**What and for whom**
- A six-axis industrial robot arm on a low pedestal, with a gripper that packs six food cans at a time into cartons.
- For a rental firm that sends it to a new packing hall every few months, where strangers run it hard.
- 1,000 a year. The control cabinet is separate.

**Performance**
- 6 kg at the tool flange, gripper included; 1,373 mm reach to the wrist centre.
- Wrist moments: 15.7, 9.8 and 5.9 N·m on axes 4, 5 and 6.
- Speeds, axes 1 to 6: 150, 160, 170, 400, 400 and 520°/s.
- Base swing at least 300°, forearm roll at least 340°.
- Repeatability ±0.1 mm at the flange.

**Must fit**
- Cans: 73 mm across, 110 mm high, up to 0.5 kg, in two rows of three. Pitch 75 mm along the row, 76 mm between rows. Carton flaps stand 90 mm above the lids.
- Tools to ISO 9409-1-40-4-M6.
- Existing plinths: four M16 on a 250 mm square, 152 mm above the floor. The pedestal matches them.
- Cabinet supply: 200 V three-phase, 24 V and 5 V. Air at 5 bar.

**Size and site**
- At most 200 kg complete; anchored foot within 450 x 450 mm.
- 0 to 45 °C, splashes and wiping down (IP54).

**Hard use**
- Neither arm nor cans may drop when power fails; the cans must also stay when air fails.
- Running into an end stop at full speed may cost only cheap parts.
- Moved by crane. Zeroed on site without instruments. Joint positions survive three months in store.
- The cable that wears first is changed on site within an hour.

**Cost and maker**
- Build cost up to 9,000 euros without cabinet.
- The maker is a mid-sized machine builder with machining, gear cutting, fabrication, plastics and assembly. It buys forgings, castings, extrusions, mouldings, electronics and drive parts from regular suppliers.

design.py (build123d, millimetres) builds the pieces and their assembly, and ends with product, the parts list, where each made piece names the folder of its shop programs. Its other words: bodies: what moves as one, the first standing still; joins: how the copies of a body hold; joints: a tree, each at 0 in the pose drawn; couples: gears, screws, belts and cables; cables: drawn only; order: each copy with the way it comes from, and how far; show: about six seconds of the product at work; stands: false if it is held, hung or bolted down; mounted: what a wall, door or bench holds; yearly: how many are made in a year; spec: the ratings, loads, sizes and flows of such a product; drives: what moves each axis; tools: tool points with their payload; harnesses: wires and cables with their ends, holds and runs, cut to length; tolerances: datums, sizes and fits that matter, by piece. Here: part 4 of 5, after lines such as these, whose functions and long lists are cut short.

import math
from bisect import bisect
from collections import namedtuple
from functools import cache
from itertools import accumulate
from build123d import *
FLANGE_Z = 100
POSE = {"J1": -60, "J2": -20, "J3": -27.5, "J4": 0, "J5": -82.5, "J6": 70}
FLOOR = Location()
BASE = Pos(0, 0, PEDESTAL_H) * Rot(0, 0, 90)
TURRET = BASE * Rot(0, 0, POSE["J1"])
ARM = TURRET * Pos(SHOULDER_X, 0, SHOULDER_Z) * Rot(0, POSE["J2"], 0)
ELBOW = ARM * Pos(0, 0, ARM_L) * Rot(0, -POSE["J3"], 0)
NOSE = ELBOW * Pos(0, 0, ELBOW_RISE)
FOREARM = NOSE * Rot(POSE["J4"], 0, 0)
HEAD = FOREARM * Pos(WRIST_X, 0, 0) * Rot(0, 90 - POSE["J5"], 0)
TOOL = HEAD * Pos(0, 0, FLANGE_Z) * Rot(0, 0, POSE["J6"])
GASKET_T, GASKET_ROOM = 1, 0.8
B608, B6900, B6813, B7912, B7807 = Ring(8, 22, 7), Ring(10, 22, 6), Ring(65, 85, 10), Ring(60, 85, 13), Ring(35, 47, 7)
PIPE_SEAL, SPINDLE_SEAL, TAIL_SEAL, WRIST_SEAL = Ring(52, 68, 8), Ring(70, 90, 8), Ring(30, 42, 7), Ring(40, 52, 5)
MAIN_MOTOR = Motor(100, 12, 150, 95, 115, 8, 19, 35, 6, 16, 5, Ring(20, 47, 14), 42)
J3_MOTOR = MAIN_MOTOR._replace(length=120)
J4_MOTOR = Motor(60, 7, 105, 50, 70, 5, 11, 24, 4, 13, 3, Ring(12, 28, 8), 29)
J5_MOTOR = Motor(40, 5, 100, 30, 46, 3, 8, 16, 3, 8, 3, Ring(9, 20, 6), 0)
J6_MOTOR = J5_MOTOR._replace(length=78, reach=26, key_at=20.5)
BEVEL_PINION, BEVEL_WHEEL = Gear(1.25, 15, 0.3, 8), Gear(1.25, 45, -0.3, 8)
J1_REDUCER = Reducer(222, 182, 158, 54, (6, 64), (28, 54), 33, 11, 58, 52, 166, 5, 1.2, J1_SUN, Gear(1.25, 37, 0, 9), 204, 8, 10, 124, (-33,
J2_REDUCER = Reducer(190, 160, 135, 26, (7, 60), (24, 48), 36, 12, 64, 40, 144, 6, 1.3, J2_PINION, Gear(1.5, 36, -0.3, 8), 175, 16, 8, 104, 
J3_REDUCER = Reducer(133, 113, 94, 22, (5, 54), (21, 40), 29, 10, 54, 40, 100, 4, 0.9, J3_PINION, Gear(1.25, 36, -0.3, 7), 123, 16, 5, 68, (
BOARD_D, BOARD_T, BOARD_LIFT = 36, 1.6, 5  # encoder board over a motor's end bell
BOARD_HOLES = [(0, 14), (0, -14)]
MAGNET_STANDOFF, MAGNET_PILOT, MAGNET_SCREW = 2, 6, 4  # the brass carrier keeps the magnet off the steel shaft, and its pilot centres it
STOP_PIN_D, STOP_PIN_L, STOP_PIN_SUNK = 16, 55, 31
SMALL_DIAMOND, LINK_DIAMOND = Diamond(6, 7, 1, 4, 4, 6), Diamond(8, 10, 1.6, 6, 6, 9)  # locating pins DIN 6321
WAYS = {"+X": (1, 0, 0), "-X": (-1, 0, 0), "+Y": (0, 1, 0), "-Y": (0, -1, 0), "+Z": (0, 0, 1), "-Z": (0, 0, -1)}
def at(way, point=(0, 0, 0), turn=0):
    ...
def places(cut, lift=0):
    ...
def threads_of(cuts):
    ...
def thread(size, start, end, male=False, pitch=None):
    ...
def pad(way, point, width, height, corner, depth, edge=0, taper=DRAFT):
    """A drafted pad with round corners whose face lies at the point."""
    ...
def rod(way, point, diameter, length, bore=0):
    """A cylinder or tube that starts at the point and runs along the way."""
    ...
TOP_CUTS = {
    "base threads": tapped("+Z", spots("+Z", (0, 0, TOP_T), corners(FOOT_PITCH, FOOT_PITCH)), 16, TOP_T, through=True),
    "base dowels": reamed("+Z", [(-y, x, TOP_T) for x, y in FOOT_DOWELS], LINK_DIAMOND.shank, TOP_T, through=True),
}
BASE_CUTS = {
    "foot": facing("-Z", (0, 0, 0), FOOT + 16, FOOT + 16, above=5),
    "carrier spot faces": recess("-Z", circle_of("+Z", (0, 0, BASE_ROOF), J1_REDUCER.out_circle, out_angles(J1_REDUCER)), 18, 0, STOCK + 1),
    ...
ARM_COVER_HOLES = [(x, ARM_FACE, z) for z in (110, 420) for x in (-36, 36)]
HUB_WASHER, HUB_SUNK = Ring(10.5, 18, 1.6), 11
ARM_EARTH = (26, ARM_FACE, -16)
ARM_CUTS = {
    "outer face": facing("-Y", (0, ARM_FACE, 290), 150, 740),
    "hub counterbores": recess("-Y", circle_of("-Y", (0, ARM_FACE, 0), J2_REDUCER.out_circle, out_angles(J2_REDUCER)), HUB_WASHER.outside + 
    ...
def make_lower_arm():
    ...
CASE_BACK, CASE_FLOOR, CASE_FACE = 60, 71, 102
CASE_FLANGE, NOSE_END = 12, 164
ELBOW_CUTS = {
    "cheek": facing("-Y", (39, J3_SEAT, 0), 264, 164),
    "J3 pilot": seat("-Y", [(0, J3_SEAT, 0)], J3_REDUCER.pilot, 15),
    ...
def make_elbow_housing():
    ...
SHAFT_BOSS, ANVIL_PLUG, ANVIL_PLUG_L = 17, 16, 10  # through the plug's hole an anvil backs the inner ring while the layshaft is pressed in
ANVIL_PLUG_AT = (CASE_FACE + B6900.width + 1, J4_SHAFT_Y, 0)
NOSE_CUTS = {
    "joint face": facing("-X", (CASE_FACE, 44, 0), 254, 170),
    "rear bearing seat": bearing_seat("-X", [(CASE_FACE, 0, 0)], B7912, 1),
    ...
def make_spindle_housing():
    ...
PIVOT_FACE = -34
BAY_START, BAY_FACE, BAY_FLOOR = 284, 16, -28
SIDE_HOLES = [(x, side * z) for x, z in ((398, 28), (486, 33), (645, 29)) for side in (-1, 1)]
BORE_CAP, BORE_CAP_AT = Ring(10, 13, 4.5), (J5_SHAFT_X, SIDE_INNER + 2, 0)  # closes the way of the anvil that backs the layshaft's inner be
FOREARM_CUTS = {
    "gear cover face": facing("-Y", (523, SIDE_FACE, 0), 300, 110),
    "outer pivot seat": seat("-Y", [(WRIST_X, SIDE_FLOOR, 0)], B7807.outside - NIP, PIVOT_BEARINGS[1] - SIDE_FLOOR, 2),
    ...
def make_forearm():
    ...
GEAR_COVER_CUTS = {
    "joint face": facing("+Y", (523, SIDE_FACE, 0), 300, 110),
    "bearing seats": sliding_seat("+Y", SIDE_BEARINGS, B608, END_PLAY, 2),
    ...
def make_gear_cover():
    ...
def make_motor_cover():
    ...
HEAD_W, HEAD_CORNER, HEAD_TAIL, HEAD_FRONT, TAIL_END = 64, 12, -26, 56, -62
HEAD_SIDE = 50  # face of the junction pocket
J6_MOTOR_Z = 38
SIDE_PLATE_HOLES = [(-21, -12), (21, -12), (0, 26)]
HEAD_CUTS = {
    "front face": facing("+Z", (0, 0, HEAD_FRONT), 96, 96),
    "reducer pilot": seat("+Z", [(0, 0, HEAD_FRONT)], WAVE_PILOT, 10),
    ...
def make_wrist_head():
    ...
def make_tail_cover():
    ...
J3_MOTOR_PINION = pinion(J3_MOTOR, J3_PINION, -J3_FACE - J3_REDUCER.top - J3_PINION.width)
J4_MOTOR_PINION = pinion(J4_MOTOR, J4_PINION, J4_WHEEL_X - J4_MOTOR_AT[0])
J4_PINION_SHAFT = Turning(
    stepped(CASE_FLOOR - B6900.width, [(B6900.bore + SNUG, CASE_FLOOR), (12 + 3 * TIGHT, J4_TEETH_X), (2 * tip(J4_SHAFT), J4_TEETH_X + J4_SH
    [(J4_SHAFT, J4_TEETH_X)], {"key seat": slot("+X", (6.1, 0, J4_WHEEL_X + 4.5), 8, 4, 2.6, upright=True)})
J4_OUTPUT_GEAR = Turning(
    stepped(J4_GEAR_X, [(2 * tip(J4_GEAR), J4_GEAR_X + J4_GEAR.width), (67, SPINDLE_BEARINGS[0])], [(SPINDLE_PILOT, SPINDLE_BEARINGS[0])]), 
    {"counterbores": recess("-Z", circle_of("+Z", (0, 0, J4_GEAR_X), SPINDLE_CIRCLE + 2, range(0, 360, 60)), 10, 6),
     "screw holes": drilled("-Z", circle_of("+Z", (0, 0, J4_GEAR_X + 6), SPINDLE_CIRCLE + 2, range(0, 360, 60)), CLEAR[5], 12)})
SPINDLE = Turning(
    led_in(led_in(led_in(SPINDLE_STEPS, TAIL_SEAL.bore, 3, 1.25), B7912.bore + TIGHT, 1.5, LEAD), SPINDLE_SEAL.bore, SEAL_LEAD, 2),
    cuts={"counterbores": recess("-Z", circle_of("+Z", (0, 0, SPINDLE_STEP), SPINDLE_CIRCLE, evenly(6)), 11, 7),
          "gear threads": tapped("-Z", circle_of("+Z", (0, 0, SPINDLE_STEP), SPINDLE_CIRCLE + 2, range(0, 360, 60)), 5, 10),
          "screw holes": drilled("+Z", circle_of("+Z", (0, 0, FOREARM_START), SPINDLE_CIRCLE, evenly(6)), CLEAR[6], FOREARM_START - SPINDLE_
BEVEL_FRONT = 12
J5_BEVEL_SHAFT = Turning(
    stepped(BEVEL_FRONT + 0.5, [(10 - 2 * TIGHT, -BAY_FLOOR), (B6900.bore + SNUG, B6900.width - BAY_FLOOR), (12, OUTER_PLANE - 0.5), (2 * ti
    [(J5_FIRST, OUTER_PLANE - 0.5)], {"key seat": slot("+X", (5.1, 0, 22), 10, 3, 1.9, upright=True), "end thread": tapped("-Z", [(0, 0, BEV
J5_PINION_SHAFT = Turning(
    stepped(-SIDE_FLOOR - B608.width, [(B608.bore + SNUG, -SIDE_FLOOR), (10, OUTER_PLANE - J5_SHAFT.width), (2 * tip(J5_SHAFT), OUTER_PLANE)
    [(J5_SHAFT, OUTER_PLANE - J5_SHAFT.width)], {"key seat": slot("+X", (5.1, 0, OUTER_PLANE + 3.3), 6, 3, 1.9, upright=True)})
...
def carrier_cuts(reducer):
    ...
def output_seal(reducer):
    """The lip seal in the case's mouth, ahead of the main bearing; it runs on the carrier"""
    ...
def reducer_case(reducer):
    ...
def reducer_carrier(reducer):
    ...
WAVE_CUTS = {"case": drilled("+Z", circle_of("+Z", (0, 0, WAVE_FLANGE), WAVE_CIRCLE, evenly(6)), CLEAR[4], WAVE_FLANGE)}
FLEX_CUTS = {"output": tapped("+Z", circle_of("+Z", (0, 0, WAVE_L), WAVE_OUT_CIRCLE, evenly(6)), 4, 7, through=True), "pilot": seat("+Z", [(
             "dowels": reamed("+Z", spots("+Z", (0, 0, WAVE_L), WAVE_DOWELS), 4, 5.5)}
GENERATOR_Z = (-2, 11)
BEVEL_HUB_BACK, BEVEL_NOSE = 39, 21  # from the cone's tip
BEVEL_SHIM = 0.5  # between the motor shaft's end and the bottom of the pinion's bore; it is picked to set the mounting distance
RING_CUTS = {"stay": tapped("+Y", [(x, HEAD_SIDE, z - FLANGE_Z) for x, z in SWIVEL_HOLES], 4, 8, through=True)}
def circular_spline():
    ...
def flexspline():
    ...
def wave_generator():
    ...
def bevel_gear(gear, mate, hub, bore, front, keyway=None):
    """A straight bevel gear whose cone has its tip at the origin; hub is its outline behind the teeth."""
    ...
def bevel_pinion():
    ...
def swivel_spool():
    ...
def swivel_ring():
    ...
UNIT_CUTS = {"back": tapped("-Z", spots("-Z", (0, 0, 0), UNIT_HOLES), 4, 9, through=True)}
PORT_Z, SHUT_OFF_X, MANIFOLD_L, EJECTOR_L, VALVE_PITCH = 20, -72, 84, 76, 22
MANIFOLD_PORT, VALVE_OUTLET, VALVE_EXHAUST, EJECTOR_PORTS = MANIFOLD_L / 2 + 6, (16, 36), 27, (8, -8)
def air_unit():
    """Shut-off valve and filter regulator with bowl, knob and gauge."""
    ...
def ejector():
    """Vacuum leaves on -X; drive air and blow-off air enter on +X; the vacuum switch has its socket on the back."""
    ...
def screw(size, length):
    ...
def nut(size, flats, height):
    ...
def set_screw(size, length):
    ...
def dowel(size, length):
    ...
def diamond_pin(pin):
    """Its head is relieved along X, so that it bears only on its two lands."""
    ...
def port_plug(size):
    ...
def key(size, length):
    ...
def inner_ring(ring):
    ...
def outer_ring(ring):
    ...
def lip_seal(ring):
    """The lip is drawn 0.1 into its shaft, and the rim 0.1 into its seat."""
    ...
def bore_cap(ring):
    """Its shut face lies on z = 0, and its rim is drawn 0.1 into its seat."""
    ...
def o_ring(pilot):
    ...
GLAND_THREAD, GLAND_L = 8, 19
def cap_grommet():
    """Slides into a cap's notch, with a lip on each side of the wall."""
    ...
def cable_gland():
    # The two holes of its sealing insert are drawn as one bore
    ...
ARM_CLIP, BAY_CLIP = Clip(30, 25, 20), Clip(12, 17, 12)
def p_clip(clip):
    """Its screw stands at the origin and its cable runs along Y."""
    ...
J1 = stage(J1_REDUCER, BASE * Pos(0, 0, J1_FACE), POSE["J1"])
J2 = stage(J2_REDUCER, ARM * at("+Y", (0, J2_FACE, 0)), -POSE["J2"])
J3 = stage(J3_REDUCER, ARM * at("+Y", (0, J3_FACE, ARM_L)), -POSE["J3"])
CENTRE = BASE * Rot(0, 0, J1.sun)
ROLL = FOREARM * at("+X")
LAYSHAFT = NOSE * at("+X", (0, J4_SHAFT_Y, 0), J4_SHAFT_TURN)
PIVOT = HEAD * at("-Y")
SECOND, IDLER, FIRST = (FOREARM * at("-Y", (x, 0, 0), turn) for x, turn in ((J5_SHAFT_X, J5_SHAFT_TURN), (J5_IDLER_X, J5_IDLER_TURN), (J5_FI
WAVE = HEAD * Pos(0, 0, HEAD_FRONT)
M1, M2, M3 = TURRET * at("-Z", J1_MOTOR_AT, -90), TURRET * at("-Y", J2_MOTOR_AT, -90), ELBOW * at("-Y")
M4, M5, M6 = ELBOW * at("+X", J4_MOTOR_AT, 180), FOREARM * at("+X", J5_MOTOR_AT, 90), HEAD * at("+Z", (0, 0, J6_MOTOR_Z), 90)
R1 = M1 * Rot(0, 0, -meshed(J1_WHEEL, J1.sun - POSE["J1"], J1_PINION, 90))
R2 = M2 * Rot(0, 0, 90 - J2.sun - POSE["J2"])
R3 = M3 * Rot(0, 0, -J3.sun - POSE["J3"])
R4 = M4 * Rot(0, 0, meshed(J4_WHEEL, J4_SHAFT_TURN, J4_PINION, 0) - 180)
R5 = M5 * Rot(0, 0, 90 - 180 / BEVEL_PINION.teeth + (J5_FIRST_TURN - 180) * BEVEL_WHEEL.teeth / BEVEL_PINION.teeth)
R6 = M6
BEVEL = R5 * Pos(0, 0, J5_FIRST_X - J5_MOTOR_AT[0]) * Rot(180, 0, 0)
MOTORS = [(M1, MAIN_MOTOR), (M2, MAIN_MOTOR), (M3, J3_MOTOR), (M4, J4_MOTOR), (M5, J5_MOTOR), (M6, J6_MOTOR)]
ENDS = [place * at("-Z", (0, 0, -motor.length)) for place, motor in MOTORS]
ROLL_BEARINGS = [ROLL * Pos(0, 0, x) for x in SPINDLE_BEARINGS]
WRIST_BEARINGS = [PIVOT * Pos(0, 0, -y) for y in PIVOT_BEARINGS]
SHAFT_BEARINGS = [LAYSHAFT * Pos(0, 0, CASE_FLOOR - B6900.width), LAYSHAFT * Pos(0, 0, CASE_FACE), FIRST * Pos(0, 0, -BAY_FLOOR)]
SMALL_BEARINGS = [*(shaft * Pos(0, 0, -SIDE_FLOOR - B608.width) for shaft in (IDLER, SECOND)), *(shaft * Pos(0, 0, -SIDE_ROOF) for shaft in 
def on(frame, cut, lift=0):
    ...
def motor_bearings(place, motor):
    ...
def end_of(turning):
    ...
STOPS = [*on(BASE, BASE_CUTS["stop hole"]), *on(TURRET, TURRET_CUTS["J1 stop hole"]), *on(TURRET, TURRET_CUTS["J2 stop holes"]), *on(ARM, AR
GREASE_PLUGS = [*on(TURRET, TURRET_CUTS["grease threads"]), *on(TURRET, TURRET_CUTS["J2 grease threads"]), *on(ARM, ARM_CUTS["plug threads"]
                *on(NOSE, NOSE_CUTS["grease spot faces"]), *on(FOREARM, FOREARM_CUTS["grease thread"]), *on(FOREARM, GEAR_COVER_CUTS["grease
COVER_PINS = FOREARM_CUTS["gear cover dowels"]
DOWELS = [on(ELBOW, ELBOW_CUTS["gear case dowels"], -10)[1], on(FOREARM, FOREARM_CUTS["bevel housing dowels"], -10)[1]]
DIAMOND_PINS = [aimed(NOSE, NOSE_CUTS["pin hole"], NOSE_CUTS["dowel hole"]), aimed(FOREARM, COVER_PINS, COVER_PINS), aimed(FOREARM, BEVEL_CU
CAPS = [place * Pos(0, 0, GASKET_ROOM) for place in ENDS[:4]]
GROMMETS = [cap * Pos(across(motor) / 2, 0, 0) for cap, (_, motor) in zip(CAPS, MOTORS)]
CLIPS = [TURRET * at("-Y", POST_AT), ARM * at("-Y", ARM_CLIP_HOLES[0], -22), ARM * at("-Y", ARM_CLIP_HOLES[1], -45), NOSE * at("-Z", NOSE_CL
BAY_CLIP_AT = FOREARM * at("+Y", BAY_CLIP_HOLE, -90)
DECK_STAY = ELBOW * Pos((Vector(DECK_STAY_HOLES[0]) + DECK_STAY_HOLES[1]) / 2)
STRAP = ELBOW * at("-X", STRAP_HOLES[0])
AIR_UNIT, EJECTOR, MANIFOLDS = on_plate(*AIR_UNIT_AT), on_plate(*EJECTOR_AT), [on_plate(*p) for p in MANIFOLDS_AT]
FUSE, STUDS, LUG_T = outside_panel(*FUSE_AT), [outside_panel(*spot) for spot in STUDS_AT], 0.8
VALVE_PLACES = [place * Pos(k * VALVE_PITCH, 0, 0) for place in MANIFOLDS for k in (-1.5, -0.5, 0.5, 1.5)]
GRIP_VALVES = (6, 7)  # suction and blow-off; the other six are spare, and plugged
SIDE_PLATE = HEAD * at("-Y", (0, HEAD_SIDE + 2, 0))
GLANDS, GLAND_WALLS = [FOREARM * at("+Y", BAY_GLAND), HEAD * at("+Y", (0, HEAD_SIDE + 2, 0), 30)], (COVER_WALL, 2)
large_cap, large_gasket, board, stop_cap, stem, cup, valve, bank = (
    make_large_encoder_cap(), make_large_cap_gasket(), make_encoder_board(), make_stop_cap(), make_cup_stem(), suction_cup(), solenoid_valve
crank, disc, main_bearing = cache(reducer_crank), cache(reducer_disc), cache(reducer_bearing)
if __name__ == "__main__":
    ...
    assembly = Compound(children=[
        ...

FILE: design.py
        *[p * rod("+Z", (0, 0, 0), HUB_WASHER.outside, HUB_WASHER.width, HUB_WASHER.bore) for p in on(ARM, ARM_CUTS["hub holes"])],  # Hub washer
        *[p * screw(10, 40) for p in on(ARM, ARM_CUTS["hub holes"], HUB_WASHER.width)],  # Hub screw
        ARM * make_lower_arm(),  # Lower arm-1
        ARM * at("-Y", ARM_EARTH) * Pos(0, 0, LUG_T) * screw(4, 8),  # Earth screw-1
        ARM * make_arm_cover(),  # Arm cover-1
        *[ARM * at("-Y", p) * Pos(0, 0, ARM_COVER.thickness) * screw(6, 12) for p in ARM_COVER_HOLES],  # Arm cover screw
        *[p * p_clip(ARM_CLIP) for p in CLIPS],  # Cable clip
        BAY_CLIP_AT * p_clip(BAY_CLIP),  # Bay clip-1
        *[p * Pos(0, 0, 3) * screw(6, 12) for p in (*CLIPS, BAY_CLIP_AT)],  # Clip screw
        J3.case * reducer_case(J3_REDUCER),  # J3 pin case-1
        J3.carrier * reducer_carrier(J3_REDUCER),  # J3 carrier-1
        *[p * crank(J3_REDUCER) for p in J3.cranks],  # J3 crankshaft
        *[p * disc(J3_REDUCER) for p in J3.discs],  # J3 cycloid disc
        *[p * main_bearing(J3_REDUCER) for p in J3.bearings],  # J3 main bearing
        J3.seal * o_ring(J3_REDUCER.pilot),  # J3 O-ring-1
        J3.case * Pos(0, 0, J3_REDUCER.case[0]) * lip_seal(output_seal(J3_REDUCER)),  # J3 output seal-1
        *[p * screw(5, 30) for p in on(J3.case, case_cuts(J3_REDUCER)["case"])],  # J3 case screw
        *[p * screw(8, 70) for p in on(J3.carrier, carrier_cuts(J3_REDUCER)["output"])],  # J3 carrier screw
        ELBOW * make_elbow_housing(),  # Elbow housing-1
        M3 * motor_case(J3_MOTOR),  # J3 motor case-1
        M3 * motor_stator(J3_MOTOR),  # J3 motor stator-1
        M3 * motor_brake(J3_MOTOR),  # J3 motor brake-1
        *motor_bearings(M3, J3_MOTOR),  # J3 motor bearing
        R3 * motor_rotor(J3_MOTOR),  # J3 motor rotor-1
        R3 * make_j3_pinion(),  # J3 pinion-1
        R3 * end_of(J3_MOTOR_PINION) * screw(5, 70),  # J3 pinion screw-1
        M4 * motor_case(J4_MOTOR),  # J4 motor case-1
        M4 * motor_stator(J4_MOTOR),  # J4 motor stator-1
        M4 * motor_brake(J4_MOTOR),  # J4 motor brake-1
        *motor_bearings(M4, J4_MOTOR),  # J4 motor bearing
        R4 * motor_rotor(J4_MOTOR),  # J4 motor rotor-1
        M4 * Pos(0, 0, 2.9) * o_ring(J4_MOTOR.pilot),  # J4 O-ring-1
        *[p * screw(5, 16) for p in on(M4, motor_cuts(J4_MOTOR)["flange"])],  # J4 motor screw
        R4 * make_j4_pinion(),  # J4 pinion-1
        R4 * end_of(J4_MOTOR_PINION) * screw(3, 30),  # J4 pinion screw-1
        LAYSHAFT * make_j4_pinion_shaft(),  # J4 pinion shaft-1
        LAYSHAFT * make_j4_wheel(),  # J4 wheel-1
        *[p * key(4, 8) for p in on(LAYSHAFT, J4_PINION_SHAFT.cuts["key seat"], -J4_PINION_SHAFT.cuts["key seat"].depth)],  # J4 key
        *[p * inner_ring(B6900) for p in SHAFT_BEARINGS],  # Shaft bearing inner
        *[p * outer_ring(B6900) for p in SHAFT_BEARINGS],  # Shaft bearing outer
        NOSE * make_spindle_housing(),  # Spindle housing-1
        NOSE * at("+X", ANVIL_PLUG_AT) * Pos(0, 0, ANVIL_PLUG_L) * set_screw(ANVIL_PLUG, ANVIL_PLUG_L),  # Layshaft plug-1
        *[p * screw(6, 20) for p in on(NOSE, NOSE_CUTS["spot faces"])],  # Gear case screw
        *[p * dowel(6, 16) for p in DOWELS],  # Dowel
        *[p * diamond_pin(SMALL_DIAMOND) for p in DIAMOND_PINS],  # Diamond pin
        ROLL * make_spindle(),  # Spindle-1
        ROLL * make_spindle_spacer(),  # Spindle spacer-1
        ROLL * make_j4_output_gear(),  # J4 output gear-1
        *[p * screw(5, 20) for p in on(ROLL, J4_OUTPUT_GEAR.cuts["screw holes"])],  # J4 gear screw
        *[p * screw(6, 70) for p in on(ROLL, SPINDLE.cuts["counterbores"], -SPINDLE.cuts["counterbores"].depth)],  # Forearm screw
        *[p * inner_ring(B7912) for p in ROLL_BEARINGS],  # Spindle bearing inner
        *[p * outer_ring(B7912) for p in ROLL_BEARINGS],  # Spindle bearing outer
        NOSE * at("-X", (NOSE_END, 0, 0)) * lip_seal(SPINDLE_SEAL),  # Spindle seal-1
        NOSE * at("+X", (CASE_FLOOR - TAIL_SEAL.width, 0, 0)) * lip_seal(TAIL_SEAL),  # Tail seal-1
        FOREARM * make_forearm(),  # Forearm-1
        FOREARM * at("+Y", BORE_CAP_AT) * bore_cap(BORE_CAP),  # Layshaft cap-1
        FOREARM * make_gear_cover(),  # Gear cover-1
        *[p * screw(4, 16) for p in on(FOREARM, GEAR_COVER_CUTS["counterbores"])],  # Gear cover screw
        on(FOREARM, COVER_PINS, -6)[1] * dowel(4, 10),  # Cover dowel-1
        FOREARM * make_motor_cover(),  # Motor cover-1
        *[p * screw(4, 16) for p in on(FOREARM, FOREARM_CUTS["motor cover threads"], 7)],  # Motor cover screw
        M5 * motor_case(J5_MOTOR),  # J5 motor case-1
        M5 * motor_stator(J5_MOTOR),  # J5 motor stator-1
        M5 * motor_brake(J5_MOTOR),  # J5 motor brake-1
        *motor_bearings(M5, J5_MOTOR),  # J5 motor bearing
        R5 * motor_rotor(J5_MOTOR),  # J5 motor rotor-1
        *[p * screw(3, 12) for p in (*on(M5, motor_cuts(J5_MOTOR)["flange"]), *on(HEAD, HEAD_CUTS["motor holes"]))],  # Wrist motor screw
        FOREARM * make_bevel_housing(),  # Bevel housing-1
        *[p * screw(5, 50) for p in on(FOREARM, BEVEL_CUTS["screw holes"])],  # Bevel housing screw
        BEVEL * bevel_pinion(),  # Bevel pinion-1
        R5 * rod("+Z", (0, 0, J5_MOTOR.reach), J5_MOTOR.shaft - 0.5, BEVEL_SHIM, 3.2),  # Bevel shim-1
        BEVEL * at("-Z", (0, 0, BEVEL_NOSE)) * screw(3, 12),  # J5 pinion screw-1
        FIRST * bevel_gear(BEVEL_WHEEL, BEVEL_PINION, [(26, 17), (9, 17), (8, -BAY_FLOOR)], 10, BEVEL_FRONT, keyway=(3, 6.4)),  # Bevel wheel-1
        FIRST * make_j5_bevel_shaft(),  # J5 bevel shaft-1
        *[p * key(3, 10) for p in on(FIRST, J5_BEVEL_SHAFT.cuts["key seat"], -J5_BEVEL_SHAFT.cuts["key seat"].depth)],  # Bevel key
        FIRST * rod("-Z", (0, 0, BEVEL_FRONT), 15, 1.5, 3.2),  # Bevel washer-1
        FIRST * at("-Z", (0, 0, BEVEL_FRONT - 1.5)) * screw(3, 8),  # Bevel screw-1
        IDLER * make_j5_idler(),  # J5 idler-1
        SECOND * make_j5_pinion_shaft(),  # J5 pinion shaft-1
        SECOND * make_j5_wheel(),  # J5 wheel-1
        *[p * key(3, 6) for p in on(SECOND, J5_PINION_SHAFT.cuts["key seat"], -J5_PINION_SHAFT.cuts["key seat"].depth)],  # J5 key
        *[p * inner_ring(B608) for p in SMALL_BEARINGS],  # Small bearing inner
        *[p * outer_ring(B608) for p in SMALL_BEARINGS],  # Small bearing outer
        PIVOT * make_j5_output_gear(),  # J5 output gear-1
        *[p * screw(4, 35) for p in on(PIVOT, J5_OUTPUT_GEAR.cuts["screw holes"])],  # Pivot screw
        *[p * dowel(4, 10) for p in on(PIVOT, J5_OUTPUT_GEAR.cuts["dowel holes"], -5)],  # Pivot dowel
        *[p * inner_ring(B7807) for p in WRIST_BEARINGS],  # Wrist bearing inner
        *[p * outer_ring(B7807) for p in WRIST_BEARINGS],  # Wrist bearing outer
        PIVOT * rod("+Z", (0, 0, PIVOT_SEAT), 45, PIVOT_SHIM, B7807.bore + 0.1),  # Pivot shim-1
        PIVOT * make_seal_sleeve(),  # Seal sleeve-1
        PIVOT * Pos(0, 0, -PIVOT_FACE) * lip_seal(WRIST_SEAL),  # Wrist seal-1
        HEAD * make_wrist_head(),  # Wrist head-1
        HEAD * make_tail_cover(),  # Tail cover-1
        HEAD * at("-Z", (0, 0, HEAD_TAIL)) * make_tail_gasket(),  # Tail gasket-1
        *[p * screw(3, 30) for p in on(HEAD, HEAD_CUTS["tail threads"], 23)],  # Tail screw
        M6 * motor_case(J6_MOTOR),  # J6 motor case-1
        M6 * motor_stator(J6_MOTOR),  # J6 motor stator-1
        M6 * motor_brake(J6_MOTOR),  # J6 motor brake-1
        *motor_bearings(M6, J6_MOTOR),  # J6 motor bearing
        R6 * motor_rotor(J6_MOTOR),  # J6 motor rotor-1
        R6 * Pos(0, 0, HEAD_FRONT - J6_MOTOR_Z) * wave_generator(),  # Wave generator-1
        R6 * Pos(0, 0, HEAD_FRONT - J6_MOTOR_Z + GENERATOR_Z[1]) * screw(3, 10),  # Generator screw-1
        WAVE * circular_spline(),  # Circular spline-1
        WAVE * rod("+Z", (0, 0, 18), 56, 8, 42),  # Crossed roller bearing-1
        WAVE * Rot(0, 0, POSE["J6"]) * flexspline(),  # Flexspline-1
        *[p * screw(4, 16) for p in on(WAVE, WAVE_CUTS["case"])],  # J6 case screw
        TOOL * make_tool_flange(),  # Tool flange-1
        *[p * screw(4, 10) for p in on(TOOL, TOOL_FLANGE.cuts["screw holes"])],  # Flange screw
        *[p * dowel(4, 10) for p in on(TOOL, TOOL_FLANGE.cuts["reducer dowels"], -5)],  # Flange dowel
        SIDE_PLATE * make_wrist_side_plate(),  # Wrist side plate-1
        HEAD * at("+Y", (0, HEAD_SIDE - GASKET_ROOM, 0)) * make_side_gasket(),  # Side gasket-1
        *[SIDE_PLATE * at("-Z", p) * screw(4, 8) for p in (*SIDE_PLATE_HOLES, *SWIVEL_HOLES)],  # Side plate screw
        *[p * cable_gland() for p in GLANDS],  # Cable gland
        *[p * at("-Z", (0, 0, -wall)) * nut(16, 19, 2.8) for p, wall in zip(GLANDS, GLAND_WALLS)],  # Gland nut
        *[p * at("-Z", (0, 0, -motor.length)) * encoder_magnet() for p, (_, motor) in zip((R1, R2, R3, R4, R5, R6), MOTORS)],  # Encoder magnet
        *[p * Pos(0, 0, BOARD_LIFT) * board for p in ENDS],  # Encoder board
        *[p * Pos(x, y, BOARD_LIFT + BOARD_T) * screw(2.5, 6) for p in ENDS for x, y in BOARD_HOLES],  # Board screw
        *[p * large_gasket for p in ENDS[:3]],  # Large cap gasket
        ENDS[3] * make_small_cap_gasket(),  # Small cap gasket-1
        *[p * cap_grommet() for p in GROMMETS],  # Cap grommet
        *[p * large_cap for p in CAPS[:3]],  # Large encoder cap
        CAPS[3] * make_small_encoder_cap(),  # Small encoder cap-1
        *[p * screw(3, 25) for place, motor in MOTORS[:4] for p in on(place, motor_cuts(motor)["cap"], CAP_SKIRT + GASKET_ROOM)],  # Cap screw
        *[p * Pos(0, 0, -STOP_PIN_SUNK) * dowel(STOP_PIN_D, STOP_PIN_L) for p in STOPS],  # Stop pin
        *[p * stop_cap for p in STOPS],  # Stop cap
        *[p * set_screw(10, 8) for p in GREASE_PLUGS],  # Grease plug
        *[p * set_screw(8, 8) for p in on(ELBOW, ELBOW_CUTS["equipment threads"])],  # Blanking screw
        DECK_STAY * make_cable_stay(),  # Cable stay-1
        STRAP * make_cable_strap(),  # Cable strap-1
        *[p * screw(5, 12) for p in (*on(ELBOW, ELBOW_CUTS["stay threads"], BRACKET_T), *on(ELBOW, ELBOW_CUTS["strap threads"], BRACKET_T))],  # Stay screw
        ELBOW * make_valve_plate(),  # Valve plate-1
        *[p * screw(6, 16) for p in on(ELBOW, ELBOW_CUTS["valve plate threads"], PLATE_T)],  # Valve plate screw
        AIR_UNIT * air_unit(),  # Air unit-1
        AIR_UNIT * pad("+Y", (SHUT_OFF_X, 52, 20), 44, 26, 10, 30, edge=4),  # Shut-off knob-1
        *[p * bank for p in MANIFOLDS],  # Valve manifold
        *[p * valve for p in VALVE_PLACES],  # Solenoid valve
        *[p * Pos(0, *VALVE_OUTLET) * port_plug(4) for k, p in enumerate(VALVE_PLACES, 1) if k not in GRIP_VALVES],  # Valve plug
        VALVE_PLACES[GRIP_VALVES[1] - 1] * Pos(0, VALVE_EXHAUST, VALVE_OUTLET[1]) * port_plug(4),  # Exhaust plug-1
        MANIFOLDS[1] * at("-X", (-MANIFOLD_PORT, 0, PORT_Z)) * port_plug(6),  # Manifold plug-1
        EJECTOR * ejector(),  # Vacuum ejector-1
        *[ELBOW * at("+Y", p) * screw(4, 12) for p in PLATE_UNIT_HOLES],  # Air unit screw
        TOOL * swivel_spool(),  # Swivel spool-1
        HEAD * Pos(0, 0, FLANGE_Z) * swivel_ring(),  # Swivel ring-1
        TOOL * Pos(0, 0, SWIVEL_L + 2.6) * Solid.make_torus(SWIVEL_PILOT / 2 - 0.75, 0.75),  # Gripper O-ring-1
        TOOL * make_gripper_plate(),  # Gripper plate-1
        *[p * screw(6, 60) for p in on(TOOL, GRIPPER_CUTS["screw holes"])],  # Gripper screw
        *[p * set_screw(10, 8) for end in ("front", "rear", "side") for p in on(TOOL, GRIPPER_CUTS[f"{end} plug threads"], 1)],  # Gallery plug
        *[TOOL * Pos(p) * stem for p in CUPS],  # Cup stem
        *[TOOL * Pos(p) * rod("+Z", (0, 0, -STEM_THREAD), CHECK_VALVE_D, CHECK_VALVE_L, 3) for p in CUPS],  # Check valve
        *[TOOL * Pos(p) * Pos(0, 0, STEM_L) * cup for p in CUPS],  # Suction cup
    ])


# ---------------------------------------------------------------- pieces
YELLOW, BLACK, PALE = "#e6d81e paint", "#202226 paint", "#c3d0bb paint"
CAST_ALLOY, GEAR_STEEL, SHEET_STEEL, MILD_STEEL, BAR_ALLOY = "aluminium A356", "case-hardening steel 16MnCr5", "steel DC01", "mild steel S235", "aluminium 6061-T6"
BRACKET_STEEL = "structural steel S355"
# The A356 castings that carry load are heat-treated to T6, and yield at 185 MPa.
MADE = [
    (MILD_STEEL, PALE, "Floor plate, Column, Top plate"),
    ("cast iron", BLACK, "Base"),
    ("ductile iron", YELLOW, "Turret"),
    (CAST_ALLOY, YELLOW, "Lower arm, Elbow housing, Spindle housing, Forearm, Gear cover, Motor cover, Wrist head, Tail cover"),
    (GEAR_STEEL, "steel", "Centre gear, J1 wheel, J1 pinion, J2 pinion, J3 pinion, J4 pinion, J4 wheel, J4 pinion shaft, J4 output gear, J5 bevel shaft, J5 idler, J5 wheel, J5 pinion shaft, J5 output gear"),
    ("alloy steel 42CrMo4", "steel", "Spindle, Seal sleeve"),
    ("alloy steel 42CrMo4", "blackened steel", "Tool flange"),
    ("steel C45", "blackened steel", "Cable pipe"),
    ("steel C45", "steel", "Spindle spacer"),
    (BAR_ALLOY, "aluminium", "Bevel housing, Gripper plate, Cup stem"),
    (SHEET_STEEL, YELLOW, "Arm cover, Wrist side plate"),
    (BRACKET_STEEL, YELLOW, "Cable hood, Hood strut"),
    (BRACKET_STEEL, BLACK, "Connector panel"),
    (BRACKET_STEEL, "zinc steel", "Base stay, Cable stay, Cable strap"),
    ("aluminium 5052-H32", "aluminium", "Valve plate"),
    ("PC", "#d3202c plastic", "Large encoder cap, Small encoder cap"),
    ("rubber NBR", "black rubber", "Stop cap, Pipe boot, Panel gasket, Large cap gasket, Small cap gasket, Side gasket, Tail gasket"),
    ("FR4", "green plastic", "Encoder board"),
]
# Screws are class 12.9 and go in with thread locker; plugs and cup stems go in with thread sealant.
# The flat joints of the grease rooms and of the motor cover close metal to metal on flange sealant, which is no piece
CAP_SCREWS = {
    "M16x35": "Base bolt", "M10x45": "J1 case screw", "M10x40": "Hub screw", "M10x35": "J1 carrier screw",
    "M8x70": "J3 carrier screw", "M8x35": "J2 case screw", "M8x25": "Motor screw",
    "M6x70": "Forearm screw", "M6x60": "Gripper screw", "M6x20": "Gear case screw", "M6x16": "Valve plate screw", "M6x12": "Hood screw, Arm cover screw, Clip screw",
    "M5x70": "J3 pinion screw", "M5x50": "Bevel housing screw", "M5x35": "J2 pinion screw", "M5x30": "J3 case screw", "M5x20": "J4 gear screw",
    "M5x16": "Pipe screw, J1 pinion screw, J4 motor screw, Panel stay screw", "M5x12": "Stay screw, Earth stud", "M5x10": "Panel screw",
    "M4x35": "Pivot screw", "M4x16": "Gear cover screw, Motor cover screw, J6 case screw", "M4x12": "Air unit screw", "M4x10": "Flange screw", "M4x8": "Socket screw, Side plate screw, Earth screw",
    "M3x30": "J4 pinion screw, Tail screw", "M3x25": "Cap screw", "M3x12": "Wrist motor screw, Battery screw, J5 pinion screw", "M3x10": "Generator screw", "M3x8": "Bevel screw", "M2.5x6": "Board screw",
}


def bought(name, grams, material="steel", finish="steel", threads=None):
    return {"bought": name, "material": material, "finish": finish, "grams": grams} | ({"threads": threads} if threads else {})


def motor_pieces(prefix, motor, name, grams):
    return {f"{prefix} motor case": bought(name, round(0.22 * grams), "aluminium", BLACK, threads_of(motor_cuts(motor))),
            f"{prefix} motor stator": bought(name, round(0.38 * grams), finish="copper"),
            f"{prefix} motor brake": bought(name, round(0.14 * grams)),
            f"{prefix} motor bearing": bought(name, round(0.02 * grams)),
            f"{prefix} motor rotor": bought(name, round(0.22 * grams), threads=threads_of(rotor_cuts(motor)))}


def reducer_pieces(joint, reducer, name, grams, finish):
    return {f"{joint} pin case": bought(name, round(0.32 * grams), finish=finish),
            f"{joint} carrier": bought(name, round(0.38 * grams), threads=threads_of(carrier_cuts(reducer))),
            f"{joint} crankshaft": bought(name, round(0.025 * grams)),
            f"{joint} cycloid disc": bought(name, round(0.095 * grams)),
            f"{joint} main bearing": bought(name, round(0.03 * grams)),
            f"{joint} output seal": rubber(name, round(output_seal(reducer).outside / 4)),
            f"{joint} O-ring": rubber(f"O-ring {reducer.pilot - 4} x 2 NBR", 2)}


def rubber(name, grams):
    return bought(name, grams, "rubber NBR", "black rubber")


J1_UNIT = "hollow cycloidal reducer, RV-50C size, 32.54:1, with output lip seal"
WAVE_UNIT = "strain wave reducer unit, size 17, 50:1, with crossed roller bearing and two dowel holes in its output"
SWIVEL = "rotary air feed-through, one passage, for ISO 9409-1-40"
VALVES = "valve terminal, four 3/2 solenoid valves 24 V 1 W, each set normally open or closed, M8 socket"
AIR_SET = "air service unit G1/4: shut-off valve, filter regulator, gauge"
HOLDER = "sealed panel battery holder for 4 LR14 cells, 6 V"
PIECES = {
    **{name: {"folder": name.lower().replace(" ", "_"), "material": material, "finish": finish} for material, finish, names in MADE for name in names.split(", ")},
    **{name: {"bought": f"ISO4762 {size}", "finish": "zinc steel" if "M16" in size else "blackened steel"} for size, names in CAP_SCREWS.items() for name in names.split(", ")},
    **motor_pieces("Main", MAIN_MOTOR, "AC servo motor 200 V 1400 W, 4.5 N m, 100 flange, shaft seal, 24 V brake of 9 N m", 6500),

    **motor_pieces("J3", J3_MOTOR, "AC servo motor 200 V 750 W, 2.4 N m, 100 flange, shaft seal, 24 V brake of 3.5 N m", 5000),
    **motor_pieces("J4", J4_MOTOR, "AC servo motor 200 V 400 W, 0.95 N m, 60 flange, shaft seal, 24 V brake of 1.3 N m", 1600),
    **motor_pieces("J5", J5_MOTOR, "AC servo motor 200 V 150 W, 0.45 N m, 40 flange, shaft seal, 24 V brake of 0.48 N m", 750),
    **motor_pieces("J6", J6_MOTOR, "AC servo motor 200 V 100 W, 0.32 N m, 40 flange, shaft seal, 24 V brake of 0.38 N m", 600),
    **reducer_pieces("J1", J1_REDUCER, J1_UNIT, 14470, "blackened steel"),
    **{f"J1 input bearing {ring}": bought(J1_UNIT, 65) for ring in ("inner", "outer")},
    **reducer_pieces("J2", J2_REDUCER, "cycloidal reducer, RV-40E size, 121:1, with output lip seal", 9300, YELLOW),
    **reducer_pieces("J3", J3_REDUCER, "cycloidal reducer, RV-25N size, 121:1, with output lip seal", 3800, YELLOW),
    "Circular spline": bought(WAVE_UNIT, 370, finish="blackened steel"),
    "Crossed roller bearing": bought(WAVE_UNIT, 70),
    "Flexspline": bought(WAVE_UNIT, 160, threads=threads_of(FLEX_CUTS)),
    "Wave generator": bought(WAVE_UNIT, 80),
    "Bevel pinion": bought("stock bevel gear, module 1.25, 15 teeth, hardened and ground, keyed bore", 24),
    "Bevel wheel": bought("stock bevel gear, module 1.25, 45 teeth, hardened and ground, keyed bore", 125),
    **{f"{name} bearing {ring}": {"bought": f"BEARING {size}"} for name, size in (("Small", 608), ("Shaft", 6900)) for ring in ("inner", "outer")},
    **{f"{name} bearing {ring}": bought(kind, grams / 2) for ring in ("inner", "outer") for name, kind, grams in (
        ("Centre", "ball bearing 6813, 65 x 85 x 10", 130), ("Spindle", "angular contact ball bearing 7912, 60 x 85 x 13", 190), ("Wrist", "angular contact ball bearing 7807, 35 x 47 x 7", 30))},
    **{f"{name} seal": rubber("radial shaft seal {} x {} x {} NBR".format(*ring), round(ring.outside / 4))
       for name, ring in (("Pipe", PIPE_SEAL), ("Spindle", SPINDLE_SEAL), ("Tail", TAIL_SEAL), ("Wrist", WRIST_SEAL))},
    "Motor O-ring": rubber("O-ring 91 x 2 NBR", 1),
    "Pipe O-ring": rubber("O-ring 50 x 2 NBR", 1),
    "Gripper O-ring": rubber("O-ring 17 x 1.5 NBR", 0.1),
    "J4 O-ring": rubber("O-ring 46 x 2 NBR", 1),
    "Cap grommet": rubber(f"split slide-in grommet for a {CAP_NOTCH[0]} x {CAP_NOTCH[1]} notch and a {SIGNAL_D} cable", 2),
    "Cable gland": bought("cable gland M16 x 1.5, IP68, with strain relief and a two-hole insert", 22, "brass", "nickel", [thread(16, (0, 0, 0), (0, 0, -GLAND_THREAD), male=True, pitch=1.5)]),
    "Gland nut": bought("lock nut M16 x 1.5", 3, "brass", "nickel", [thread(16, (0, 0, 0), (0, 0, 2.8), pitch=1.5)]),
    "Anchor bolt": bought("concrete screw anchor 16 mm, hexagon head", 60, finish="zinc steel"),
    "Panel stay nut": {"bought": "ISO4032 M5"},
    "Earth nut": {"bought": "ISO4032 M5"},
    "Pivot shim": bought(f"hardened shim ring 35 x 45 x {PIVOT_SHIM}, from 0.4 to 0.9 in steps of 0.01", 2.5),
    "Bevel shim": bought(f"shim washer 3.2 x 7.5 x {BEVEL_SHIM}, in steps of 0.02", 0.1),
    "Encoder magnet": bought("diametral sensor magnet 6 x 2.5 in a brass carrier, M4 with a 6 mm pilot", 3, "brass", "brass",
                             [thread(MAGNET_SCREW, (0, 0, -MAGNET_STANDOFF - 2.5), (0, 0, -MAGNET_STANDOFF - 9), male=True)]),
    "Hub washer": bought("hardened washer ISO 7092 M10, 300 HV", 2, finish="blackened steel"),
    "Base washer": {"bought": "ISO7089 M16"},
    "Bevel washer": bought("shaft end washer 3.2 x 15 x 1.5", 2),
    "Dowel": {"bought": "ISO2338 6x16"},
    "Cover dowel": {"bought": "ISO2338 4x10"},
    "Pivot dowel": {"bought": "ISO2338 4x10"},
    "Flange dowel": {"bought": "ISO2338 4x10"},
    "Link dowel": bought(f"round locating pin DIN 6321 form B, {LINK_DIAMOND.head} x {LINK_DIAMOND.height}, hardened, head g6, shank {LINK_DIAMOND.shank} n6", 5.1),
    **{name: bought(f"diamond locating pin DIN 6321 form C, {pin.head} x {pin.height}, hardened, head g6, shank {pin.shank} n6", grams)
       for name, pin, grams in (("Diamond pin", SMALL_DIAMOND, 1.4), ("Link diamond pin", LINK_DIAMOND, 4.2))},
    "Stop pin": {"bought": f"ISO2338 {STOP_PIN_D}x{STOP_PIN_L}"},
    "Grease plug": {"bought": "ISO4026 M10x8", "finish": "blackened steel"},
    "Layshaft plug": {"bought": f"ISO4026 M{ANVIL_PLUG}x{ANVIL_PLUG_L}", "finish": "blackened steel"},
    "Layshaft cap": rubber(f"bore sealing cap {BORE_CAP.outside} x {BORE_CAP.width}, NBR over steel", 1),
    "Blanking screw": {"bought": "ISO4026 M8x8", "finish": "blackened steel"},
    "Gallery plug": {"bought": "ISO4026 M10x8"},
    **{f"{joint} key": bought("parallel key DIN 6885 A 4 x 4 x 8", 1) for joint in ("J1", "J4")},
    "Bevel key": bought("parallel key DIN 6885 A 3 x 3 x 10", 0.7),
    "J5 key": bought("parallel key DIN 6885 A 3 x 3 x 6", 0.4),
    **{f"{name} clip": bought(f"rubber-lined P-clip DIN 3016, {clip.bore} x {clip.width}", grams, finish="zinc steel")
       for name, clip, grams in (("Cable", ARM_CLIP, 26), ("Bay", BAY_CLIP, 10))},
    "Base socket": bought("modular heavy-duty bulkhead socket 16B: 18 power contacts 400 V 30 A, 54 signal contacts of 5 A for AWG28 to AWG20 in screened modules, leading PE", 260, "aluminium", "#8b9096 paint"),
    "Base plug": bought("heavy-duty hood 16B of the robot connection cable", 380, "aluminium", "#8b9096 paint"),
    **{name: bought("push-in bulkhead union for 6 mm hose", 22, "brass", "nickel", [thread(12, (0, 0, 0), (0, 0, -14), male=True, pitch=1)]) for name in ("Air inlet", "Vacuum union")},
    "Fuse holder": bought("panel fuse holder with a 5 x 20 fuse of 0.5 A", 9, "PA6", "black plastic", [thread(12, (0, 0, 0), (0, 0, -12), male=True, pitch=1)]),
    "Bulkhead nut": bought("bulkhead nut M12 x 1", 4, "brass", "nickel", [thread(12, (0, 0, 0), (0, 0, 4), pitch=1)]),
    "Battery case": bought(HOLDER, 60, "ABS", "grey plastic"),
    "Battery lid": bought(HOLDER, 14, "ABS", "grey plastic"),
    "Cell": bought("alkaline cell LR14 1.5 V", 68),
    "Air unit": bought(AIR_SET, 480, "aluminium", "#9aa8a6 paint", threads_of(UNIT_CUTS)),
    "Shut-off knob": bought(AIR_SET, 20, "ABS", "#d3202c plastic"),
    "Valve manifold": bought(VALVES, 130, "aluminium", BLACK, threads_of(UNIT_CUTS)),
    "Solenoid valve": bought(VALVES, 35, "PA6", "#ec8446 plastic"),
    "Vacuum ejector": bought("multi-stage vacuum ejector, -0.8 bar, with silencers, non-return valve, blow-off port and vacuum sensor 24 V, M8 socket", 190, "aluminium", "#3a4238 paint", threads_of(UNIT_CUTS)),
    "Air elbow": bought("plug-in elbow for 6 mm hose", 4, "PA6", "black plastic"),
    **{name: bought("push-in blanking plug 4 mm", 0.3, "PA6", "black plastic") for name in ("Valve plug", "Exhaust plug")},
    "Check valve": bought(f"screw-in vacuum flow valve M{CHECK_VALVE_D}", 1.4, "brass", "brass", [thread(CHECK_VALVE_D, (0, 0, 0), (0, 0, CHECK_VALVE_L), male=True)]),
    "Manifold plug": bought("push-in blanking plug 6 mm", 0.5, "PA6", "black plastic"),
    "Swivel spool": bought(SWIVEL, 150, "aluminium", "aluminium"),
    "Swivel ring": bought(SWIVEL, 110, "aluminium", "aluminium", threads_of(RING_CUTS)),
    "Suction cup": bought(f"bellows suction cup {CUP_D} mm", 14, "silicone", "#4a5cb8 rubber"),
}
PIECES["Cup stem"]["threads"] = [thread(STEM_SCREW, (0, 0, -STEM_THREAD), (0, 0, -2.5), male=True), *threads_of(STEM.cuts)]
PIECES["Gripper plate"]["threads"] = threads_of(GRIPPER_CUTS)


# ---------------------------------------------------------------- tolerances
CLOSE_POSITION = 0.015  # of the dowels of wrist pivot and tool flange, which are all round because they share the torque; the J6 reducer is ordered to the same
FOOT_POSITION, JIG_POSITION = 0.04, 0.09  # of the two pin holes in the base, and in the pedestal
SLIDING_FIT = "JS6"  # of the sliding seats of J4 and J5, whose play adds to that of the gears


def held(cut, **band):
    return [{"at": [round(v, 3) for v in place.position], "d": cut.d, **band} for place in places(cut, -cut.depth / 2)]


def drawing(cuts, dowelled=(), sliding=(), position=CLOSE_POSITION):
    """dowelled: holes of pins that go in together; sliding: seats that take a bearing by hand."""
    return {"features": [*(f for name in dowelled for f in held(cuts[name], position=position)),
                         *(f for name in sliding for f in held(cuts[name], size=SLIDING_FIT))]}


TOLERANCES = {
    "Base": drawing(BASE_CUTS, ["pedestal dowels"], position=FOOT_POSITION),
    "Elbow housing": drawing(ELBOW_CUTS, sliding=["shaft bearing seat"]),
    "Forearm": drawing(FOREARM_CUTS, sliding=["idler bearing seat"]),
    "Gear cover": drawing(GEAR_COVER_CUTS, sliding=["bearing seats"]),
    "J5 output gear": drawing(J5_OUTPUT_GEAR.cuts, ["dowel holes"]),
    "Tool flange": drawing(TOOL_FLANGE.cuts, ["reducer dowels"]),
    "Top plate": drawing(TOP_CUTS, ["base dowels"], position=JIG_POSITION),
    "Wrist head": drawing(HEAD_CUTS, ["pivot dowels"]),
}


# ---------------------------------------------------------------- bodies, joins and order of assembly
BODIES, JOINS = {"base": []}, []


def point(frame, *where):
    return [round(v, 4) for v in (frame * Pos(*where)).position]


def toward(frame, way):
    return [round(v, 7) for v in (frame * Pos(Vector(WAYS.get(way, way)).normalized())).position - frame.position]


def copies(name, first=1, last=None):
    return [f"{name}-{k}" for k in range(first, (last or first) + 1)]


def put(body, names, frame, way, travel=60, **joins):
    """One step of the order; it also notes the copies' body, and what they are joined to."""
    names = [names] if isinstance(names, str) else names
    for name, owner in zip(names, [body] * len(names) if isinstance(body, str) else body or []):
        BODIES.setdefault(owner, []).append(name)
    JOINS.extend([name, other, kind] for name in names for kind, other in joins.items())
    return {"put": names, "from": toward(frame, way), "travel": travel}


def round_corner(body, names, frame, *moves):
    """A step whose way, from the place outward, is several (way, length) moves."""
    return {"put": put(body, names, frame, moves[0][0])["put"], "path": [[length * v for v in toward(frame, way)] for way, length in moves]}


def group(name, steps, frame, way, travel):
    return [{"group": name, "steps": steps}, put(None, f"@{name}", frame, way, travel)]


def bearing(kind, number, shaft, housing, frame, way, travel=60):
    """shaft and housing are (body, the copy that the ring is pressed on or into); an outer ring in a sliding seat has no such copy."""
    rings = [f"{kind} bearing {ring}-{number}" for ring in ("inner", "outer")]
    JOINS.extend([ring, seated, "press"] for ring, (_, seated) in zip(rings, (shaft, housing)) if seated)
    return put([shaft[0], housing[0]], rings, frame, way, travel)


def stop(number, body, host):
    return [put(body, f"Stop pin-{number}", STOPS[number - 1], "+Z", 20, press=host), put(body, f"Stop cap-{number}", STOPS[number - 1], "+Z", 28, press=f"Stop pin-{number}")]


def motor_copy(axis, part):
    return f"Main motor {part}-{axis}" if axis < 3 else f"J{axis} motor {part}-1"


def motor_steps(axis, body):
    place, motor = MOTORS[axis - 1]
    rotor = f"J{axis} rotor"
    fixed = [motor_copy(axis, part) for part in ("case", "stator", "brake")] + (copies("Main motor bearing", 2 * axis - 1, 2 * axis) if axis < 3 else copies(f"J{axis} motor bearing", 1, 2))
    steps = [put([body] * len(fixed) + [rotor], [*fixed, motor_copy(axis, "rotor")], place, "+Z"),
             put(rotor, f"Encoder magnet-{axis}", place, "-Z"),
             put(body, f"Encoder board-{axis}", place, "-Z"),
             put(body, copies("Board screw", 2 * axis - 1, 2 * axis), place, "-Z")]
    if motor.cap:
        steps += [put(body, f"Motor O-ring-{axis}" if axis < 4 else "J4 O-ring-1", place, "+Z"),
                  put(rotor, f"J{axis} pinion-1", place, "+Z"),
                  put(rotor, f"J{axis} pinion screw-1", place, "+Z", 80)]
    return steps


def reducer_steps(joint, place, case, carrier):
    names = [f"{joint} pin case-1", f"{joint} output seal-1", *copies(f"{joint} main bearing", 1, 2), f"{joint} carrier-1", *copies(f"{joint} crankshaft", 1, 2), *copies(f"{joint} cycloid disc", 1, 2)]
    owners = [case, case, case, case, carrier, *(f"{joint} {part} {k}" for part in ("crankshaft", "disc") for k in (1, 2))]
    if place is J1:
        names += ["J1 input bearing inner-1", "J1 input bearing outer-1"]
        owners += ["centre gear", carrier]
    return [put(owners, names, place.case, "+Z"), put(case, f"{joint} O-ring-1", place.case, "+Z")]


def cap_steps(axis, body):
    return [put(body, f"Cap grommet-{axis}", ENDS[axis - 1], "+Z", 30),
            put(body, f"Large encoder cap-{axis}" if axis < 4 else "Small encoder cap-1", ENDS[axis - 1], "+Z", 30),
            put(body, copies("Cap screw", 4 * axis - 3, 4 * axis), ENDS[axis - 1], "+Z", 70)]


ON_CENTRE, ON_LAYSHAFT, ON_SPINDLE, ON_PIVOT = ("centre gear", "Centre gear-1"), ("J4 layshaft", "J4 pinion shaft-1"), ("forearm", "Spindle-1"), ("wrist", "J5 output gear-1")
ON_FIRST, ON_IDLER, ON_SECOND = ("J5 bevel shaft", "J5 bevel shaft-1"), ("J5 idler", "J5 idler-1"), ("J5 layshaft", "J5 pinion shaft-1")
IN_NOSE, IN_FOREARM, IN_COVER = ("elbow", "Spindle housing-1"), ("forearm", "Forearm-1"), ("forearm", "Gear cover-1")
JOINS += [["Column-1", "Floor plate-1", "weld"], ["Top plate-1", "Column-1", "weld"]]  # MAG fillet welds
ORDER = [
    put("base", "Floor plate-1", FLOOR, "+Z"),
    put("base", "Column-1", FLOOR, "+Z"),
    put("base", "Top plate-1", FLOOR, "+Z"),
    put("base", copies("Anchor bolt", 1, 4), FLOOR, "+Z"),
    put("base", ["Link dowel-1", "Link diamond pin-3"], FLOOR, "+Z", press="Top plate-1"),
    *group("swivel base", [
        put("turret", "Turret-1", TURRET, "+Z"),
        *stop(2, "turret", "Turret-1"), *stop(3, "turret", "Turret-1"), *stop(4, "turret", "Turret-1"),
        *group("J1 reducer", [
            *reducer_steps("J1", J1, "turret", "base"),
            *group("centre gear", [
                put(*ON_CENTRE, BASE, "+Z"),
                put("centre gear", "J1 key-1", CENTRE, "+X", 10),
                put("centre gear", "J1 wheel-1", BASE, "+Z", press="Centre gear-1"),
                bearing("Centre", 1, ON_CENTRE, ("turret", None), BASE, "+Z")], BASE, "+Z", 60)], BASE, "-Z", 100),
        put("turret", copies("J1 case screw", 1, J1_REDUCER.case_screws), BASE, "-Z"),
        *group("base casting", [put("base", "Base-1", BASE, "+Z"), *stop(1, "base", "Base-1")], BASE, "-Z", 80),
        put("base", copies("J1 carrier screw", 1, 8), BASE, "-Z", 200),
        *group("cable pipe", [put("base", "Cable pipe-1", BASE, "+Z"), put("base", "Pipe O-ring-1", BASE, "+Z", 130)], BASE, "-Z", 300),
        put("base", copies("Pipe screw", 1, 4), BASE, "-Z", 200),
        put("turret", "Pipe seal-1", BASE, "+Z", press="Turret-1"),
        put("turret", "Pipe boot-1", BASE, "+Z", press="Turret-1"),
        put("turret", copies("Grease plug", 1, 2), BASE, "+Z"),
        put("turret", copies("Grease plug", 3, 4), TURRET, "+Y")], BASE, "+Z", 60),
    put("base", copies("Base washer", 1, 4), BASE, "+Z", 30),
    put("base", copies("Base bolt", 1, 4), BASE, "+Z", 50),
    *group("J1 motor", motor_steps(1, "turret"), M1, "-Z", 80),
    put("turret", copies("Motor screw", 1, 4), M1, "-Z"),
    *group("J2 reducer", reducer_steps("J2", J2, "turret", "lower arm"), TURRET, "-Y", 80),
    put("turret", copies("J2 case screw", 1, J2_REDUCER.case_screws), TURRET, "-Y"),
    *group("J2 motor", motor_steps(2, "turret"), M2, "-Z", 100),
    put("turret", copies("Motor screw", 5, 8), M2, "-Z"),
    *group("hood", [put("turret", "Cable hood-1", TURRET, "+Z"), put("turret", "Hood strut-1", TURRET, "-X", weld="Cable hood-1")], TURRET, "-X", 120),
    put("turret", copies("Hood screw", 1, 2), TURRET, "-Y"),
    put("turret", "Hood screw-3", TURRET, "+Z"),
    *group("arm casting", [
        put("lower arm", "Lower arm-1", ARM, "-Y"),
        *stop(5, "lower arm", "Lower arm-1"), *stop(6, "lower arm", "Lower arm-1"),
        put("lower arm", copies("Link diamond pin", 1, 2), ARM, "+Y", press="Lower arm-1"),
        put("lower arm", copies("Grease plug", 5, 7), ARM, "-Y")], ARM, "-Y", 60),
    put("lower arm", copies("Hub washer", 1, 8), ARM, "-Y"),
    put("lower arm", copies("Hub screw", 1, 8), ARM, "-Y"),
    *group("elbow", [
        put("elbow", "Elbow housing-1", ELBOW, "+Y"),
        *stop(7, "elbow", "Elbow housing-1"),
        put("elbow", copies("Blanking screw", 1, 2), ELBOW, "-Y"),
        put("elbow", "Grease plug-8", ELBOW, "+Y"),
        put("elbow", "Tail seal-1", ELBOW, "+X", press="Elbow housing-1"),
        put("elbow", "Dowel-1", ELBOW, "+X", press="Elbow housing-1"),
        *group("J3 reducer", reducer_steps("J3", J3, "elbow", "lower arm"), ELBOW, "-Y", 60),
        put("elbow", copies("J3 case screw", 1, J3_REDUCER.case_screws), ELBOW, "-Y")], ELBOW, "+Y", 60),
    put("lower arm", copies("J3 carrier screw", 1, 6), ELBOW, "+Y", 180),
    *group("J3 motor", motor_steps(3, "elbow"), M3, "-Z", 180),
    put("elbow", copies("Motor screw", 9, 12), M3, "-Z"),
    *group("forearm", [
        put(*IN_NOSE, NOSE, "+X"),
        put("elbow", copies("Grease plug", 9, 10), NOSE, "+X"),
        put("elbow", "Diamond pin-1", NOSE, "-X", press="Spindle housing-1"),
        bearing("Shaft", 2, ON_LAYSHAFT, IN_NOSE, NOSE, "-X"),
        bearing("Spindle", 2, ON_SPINDLE, IN_NOSE, NOSE, "+X"),
        put("elbow", "Spindle seal-1", NOSE, "+X", press="Spindle housing-1"),
        put(*ON_SPINDLE, NOSE, "+X", 120),
        put("forearm", "Spindle spacer-1", NOSE, "-X", 90),
        bearing("Spindle", 1, ON_SPINDLE, IN_NOSE, NOSE, "-X"),
        put(*IN_FOREARM, NOSE, "+X"),
        put("forearm", copies("Forearm screw", 1, 6), NOSE, "-X", 130),
        put("forearm", "J4 output gear-1", NOSE, "-X"),
        put("forearm", copies("J4 gear screw", 1, 6), NOSE, "-X"),
        *group("J4 layshaft", [
            put(*ON_LAYSHAFT, LAYSHAFT, "+Z"),
            put("J4 layshaft", "J4 key-1", LAYSHAFT, "+X", 10),
            put("J4 layshaft", "J4 wheel-1", LAYSHAFT, "-Z", press="J4 pinion shaft-1"),
            bearing("Shaft", 1, ON_LAYSHAFT, ("elbow", None), LAYSHAFT, "-Z")], NOSE, "-X", 60),
        put("elbow", "Layshaft plug-1", NOSE, "+X")], NOSE, "+X", 110),
    *[round_corner("elbow", [f"Gear case screw-{k}" for k in numbers], NOSE, ("+X", 90), (way, 150)) for way, numbers in (("+Z", (1, 2, 5, 7)), ("-Z", (3, 4, 6)))],
    *group("J4 motor", motor_steps(4, "elbow"), M4, "-Z", 70),
    put("elbow", copies("J4 motor screw", 1, 4), M4, "-Z"),
    put("forearm", "Grease plug-11", FOREARM, "+Y"),
    bearing("Wrist", 1, ON_PIVOT, IN_FOREARM, FOREARM, "+Y"),
    put("forearm", "Wrist seal-1", FOREARM, "+Y", press="Forearm-1"),
    bearing("Small", 2, ON_SECOND, IN_FOREARM, FOREARM, "-Y"),
    bearing("Shaft", 3, ON_FIRST, IN_FOREARM, FOREARM, "+Y"),
    *group("wrist pivot", [
        put(*ON_PIVOT, FOREARM, "-Y"),
        bearing("Wrist", 2, ON_PIVOT, IN_FOREARM, FOREARM, "+Y"),
        put("wrist", copies("Pivot dowel", 1, 3), FOREARM, "+Y", press="J5 output gear-1")], FOREARM, "-Y", 60),
    put("wrist", "Seal sleeve-1", FOREARM, "+Y", press="J5 output gear-1"),
    put("wrist", "Pivot shim-1", FOREARM, "+Y"),
    *group("wrist head", [
        put("wrist", "Wrist head-1", HEAD, "+Z"),
        *group("J6 motor", motor_steps(6, "wrist"), HEAD, "-Z", 110),
        put("wrist", copies("Wrist motor screw", 5, 8), HEAD, "+Z"),
        put("J6 rotor", "Wave generator-1", HEAD, "+Z"),
        put("J6 rotor", "Generator screw-1", HEAD, "+Z"),
        put(["wrist", "wrist", "tool"], ["Circular spline-1", "Crossed roller bearing-1", "Flexspline-1"], HEAD, "+Z"),
        put("wrist", copies("J6 case screw", 1, 6), HEAD, "+Z"),
        *group("tool flange", [put("tool", "Tool flange-1", HEAD, "+Z"), put("tool", copies("Flange dowel", 1, 2), HEAD, "-Z", press="Tool flange-1")], HEAD, "+Z", 60),
        put("tool", copies("Flange screw", 1, 6), HEAD, "+Z")], FOREARM, "+Y", 60),
    put("wrist", copies("Pivot screw", 1, 6), FOREARM, "-Y"),
    *group("J5 layshaft", [
        put(*ON_SECOND, SECOND, "+Z"),
        put("J5 layshaft", "J5 key-1", SECOND, "+X", 10),
        put("J5 layshaft", "J5 wheel-1", SECOND, "+Z", press="J5 pinion shaft-1"),
        bearing("Small", 5, ON_SECOND, ("forearm", None), FOREARM, "-Y")], FOREARM, "-Y", 60),
    put("forearm", "Layshaft cap-1", FOREARM, "+Y", 120, press="Forearm-1"),
    *group("J5 idler", [
        put(*ON_IDLER, FOREARM, "-Y"),
        bearing("Small", 4, ON_IDLER, ("forearm", None), FOREARM, "-Y"),
        bearing("Small", 1, ON_IDLER, ("forearm", None), FOREARM, "+Y")], FOREARM, "-Y", 60),
    *group("J5 bevel shaft", [put(*ON_FIRST, FOREARM, "-Y"), bearing("Small", 3, ON_FIRST, ("forearm", None), FOREARM, "-Y")], FOREARM, "-Y", 60),
    put("forearm", ["Cover dowel-1", "Diamond pin-2"], FOREARM, "-Y", press="Forearm-1"),
    *group("gear cover", [
        put(*IN_COVER, FOREARM, "-Y"),
        put("forearm", "Grease plug-12", FOREARM, "-Y")], FOREARM, "-Y", 60),
    put("forearm", copies("Gear cover screw", 1, len(SIDE_HOLES)), FOREARM, "-Y"),
    round_corner("J5 bevel shaft", "Bevel key-1", FIRST, ("+X", 8), ("-Z", 80)),
    put("J5 bevel shaft", "Bevel wheel-1", FOREARM, "+Y", 80),
    put("J5 bevel shaft", "Bevel washer-1", FOREARM, "+Y", 80),
    put("J5 bevel shaft", "Bevel screw-1", FOREARM, "+Y", 80),
    put("forearm", "Dowel-2", FOREARM, "+Y", 80, press="Forearm-1"),
    *group("J5 motor", [
        *motor_steps(5, "forearm"),
        put("J5 rotor", "Bevel shim-1", M5, "+Z"),
        put("J5 rotor", "Bevel pinion-1", M5, "+Z"),
        put("J5 rotor", "J5 pinion screw-1", M5, "+Z"),
        *group("bevel housing", [put("forearm", "Bevel housing-1", M5, "+Z"), put("forearm", "Diamond pin-3", FOREARM, "-Y", press="Bevel housing-1")], M5, "+Z", 60),
        put("forearm", "Grease plug-13", FOREARM, "+Y"),
        put("forearm", copies("Wrist motor screw", 1, 4), M5, "-Z")], FOREARM, "+Y", 80),
    put("forearm", copies("Bevel housing screw", 1, 4), FOREARM, "+Y", 80),
    put("elbow", "Cable strap-1", ELBOW, "-X"),
    put("elbow", copies("Stay screw", 3, 4), ELBOW, "-X"),
    put("elbow", "Valve plate-1", ELBOW, "+Z"),
    put("elbow", copies("Valve plate screw", 1, 2), ELBOW, "+Z"),
    put("elbow", ["Air unit-1", "Shut-off knob-1"], ELBOW, "-Y"),
    put("elbow", ["Valve manifold-1", *copies("Solenoid valve", 1, 4)], ELBOW, "-Y"),
    put("elbow", ["Valve manifold-2", *copies("Solenoid valve", 5, 8)], ELBOW, "-Y"),
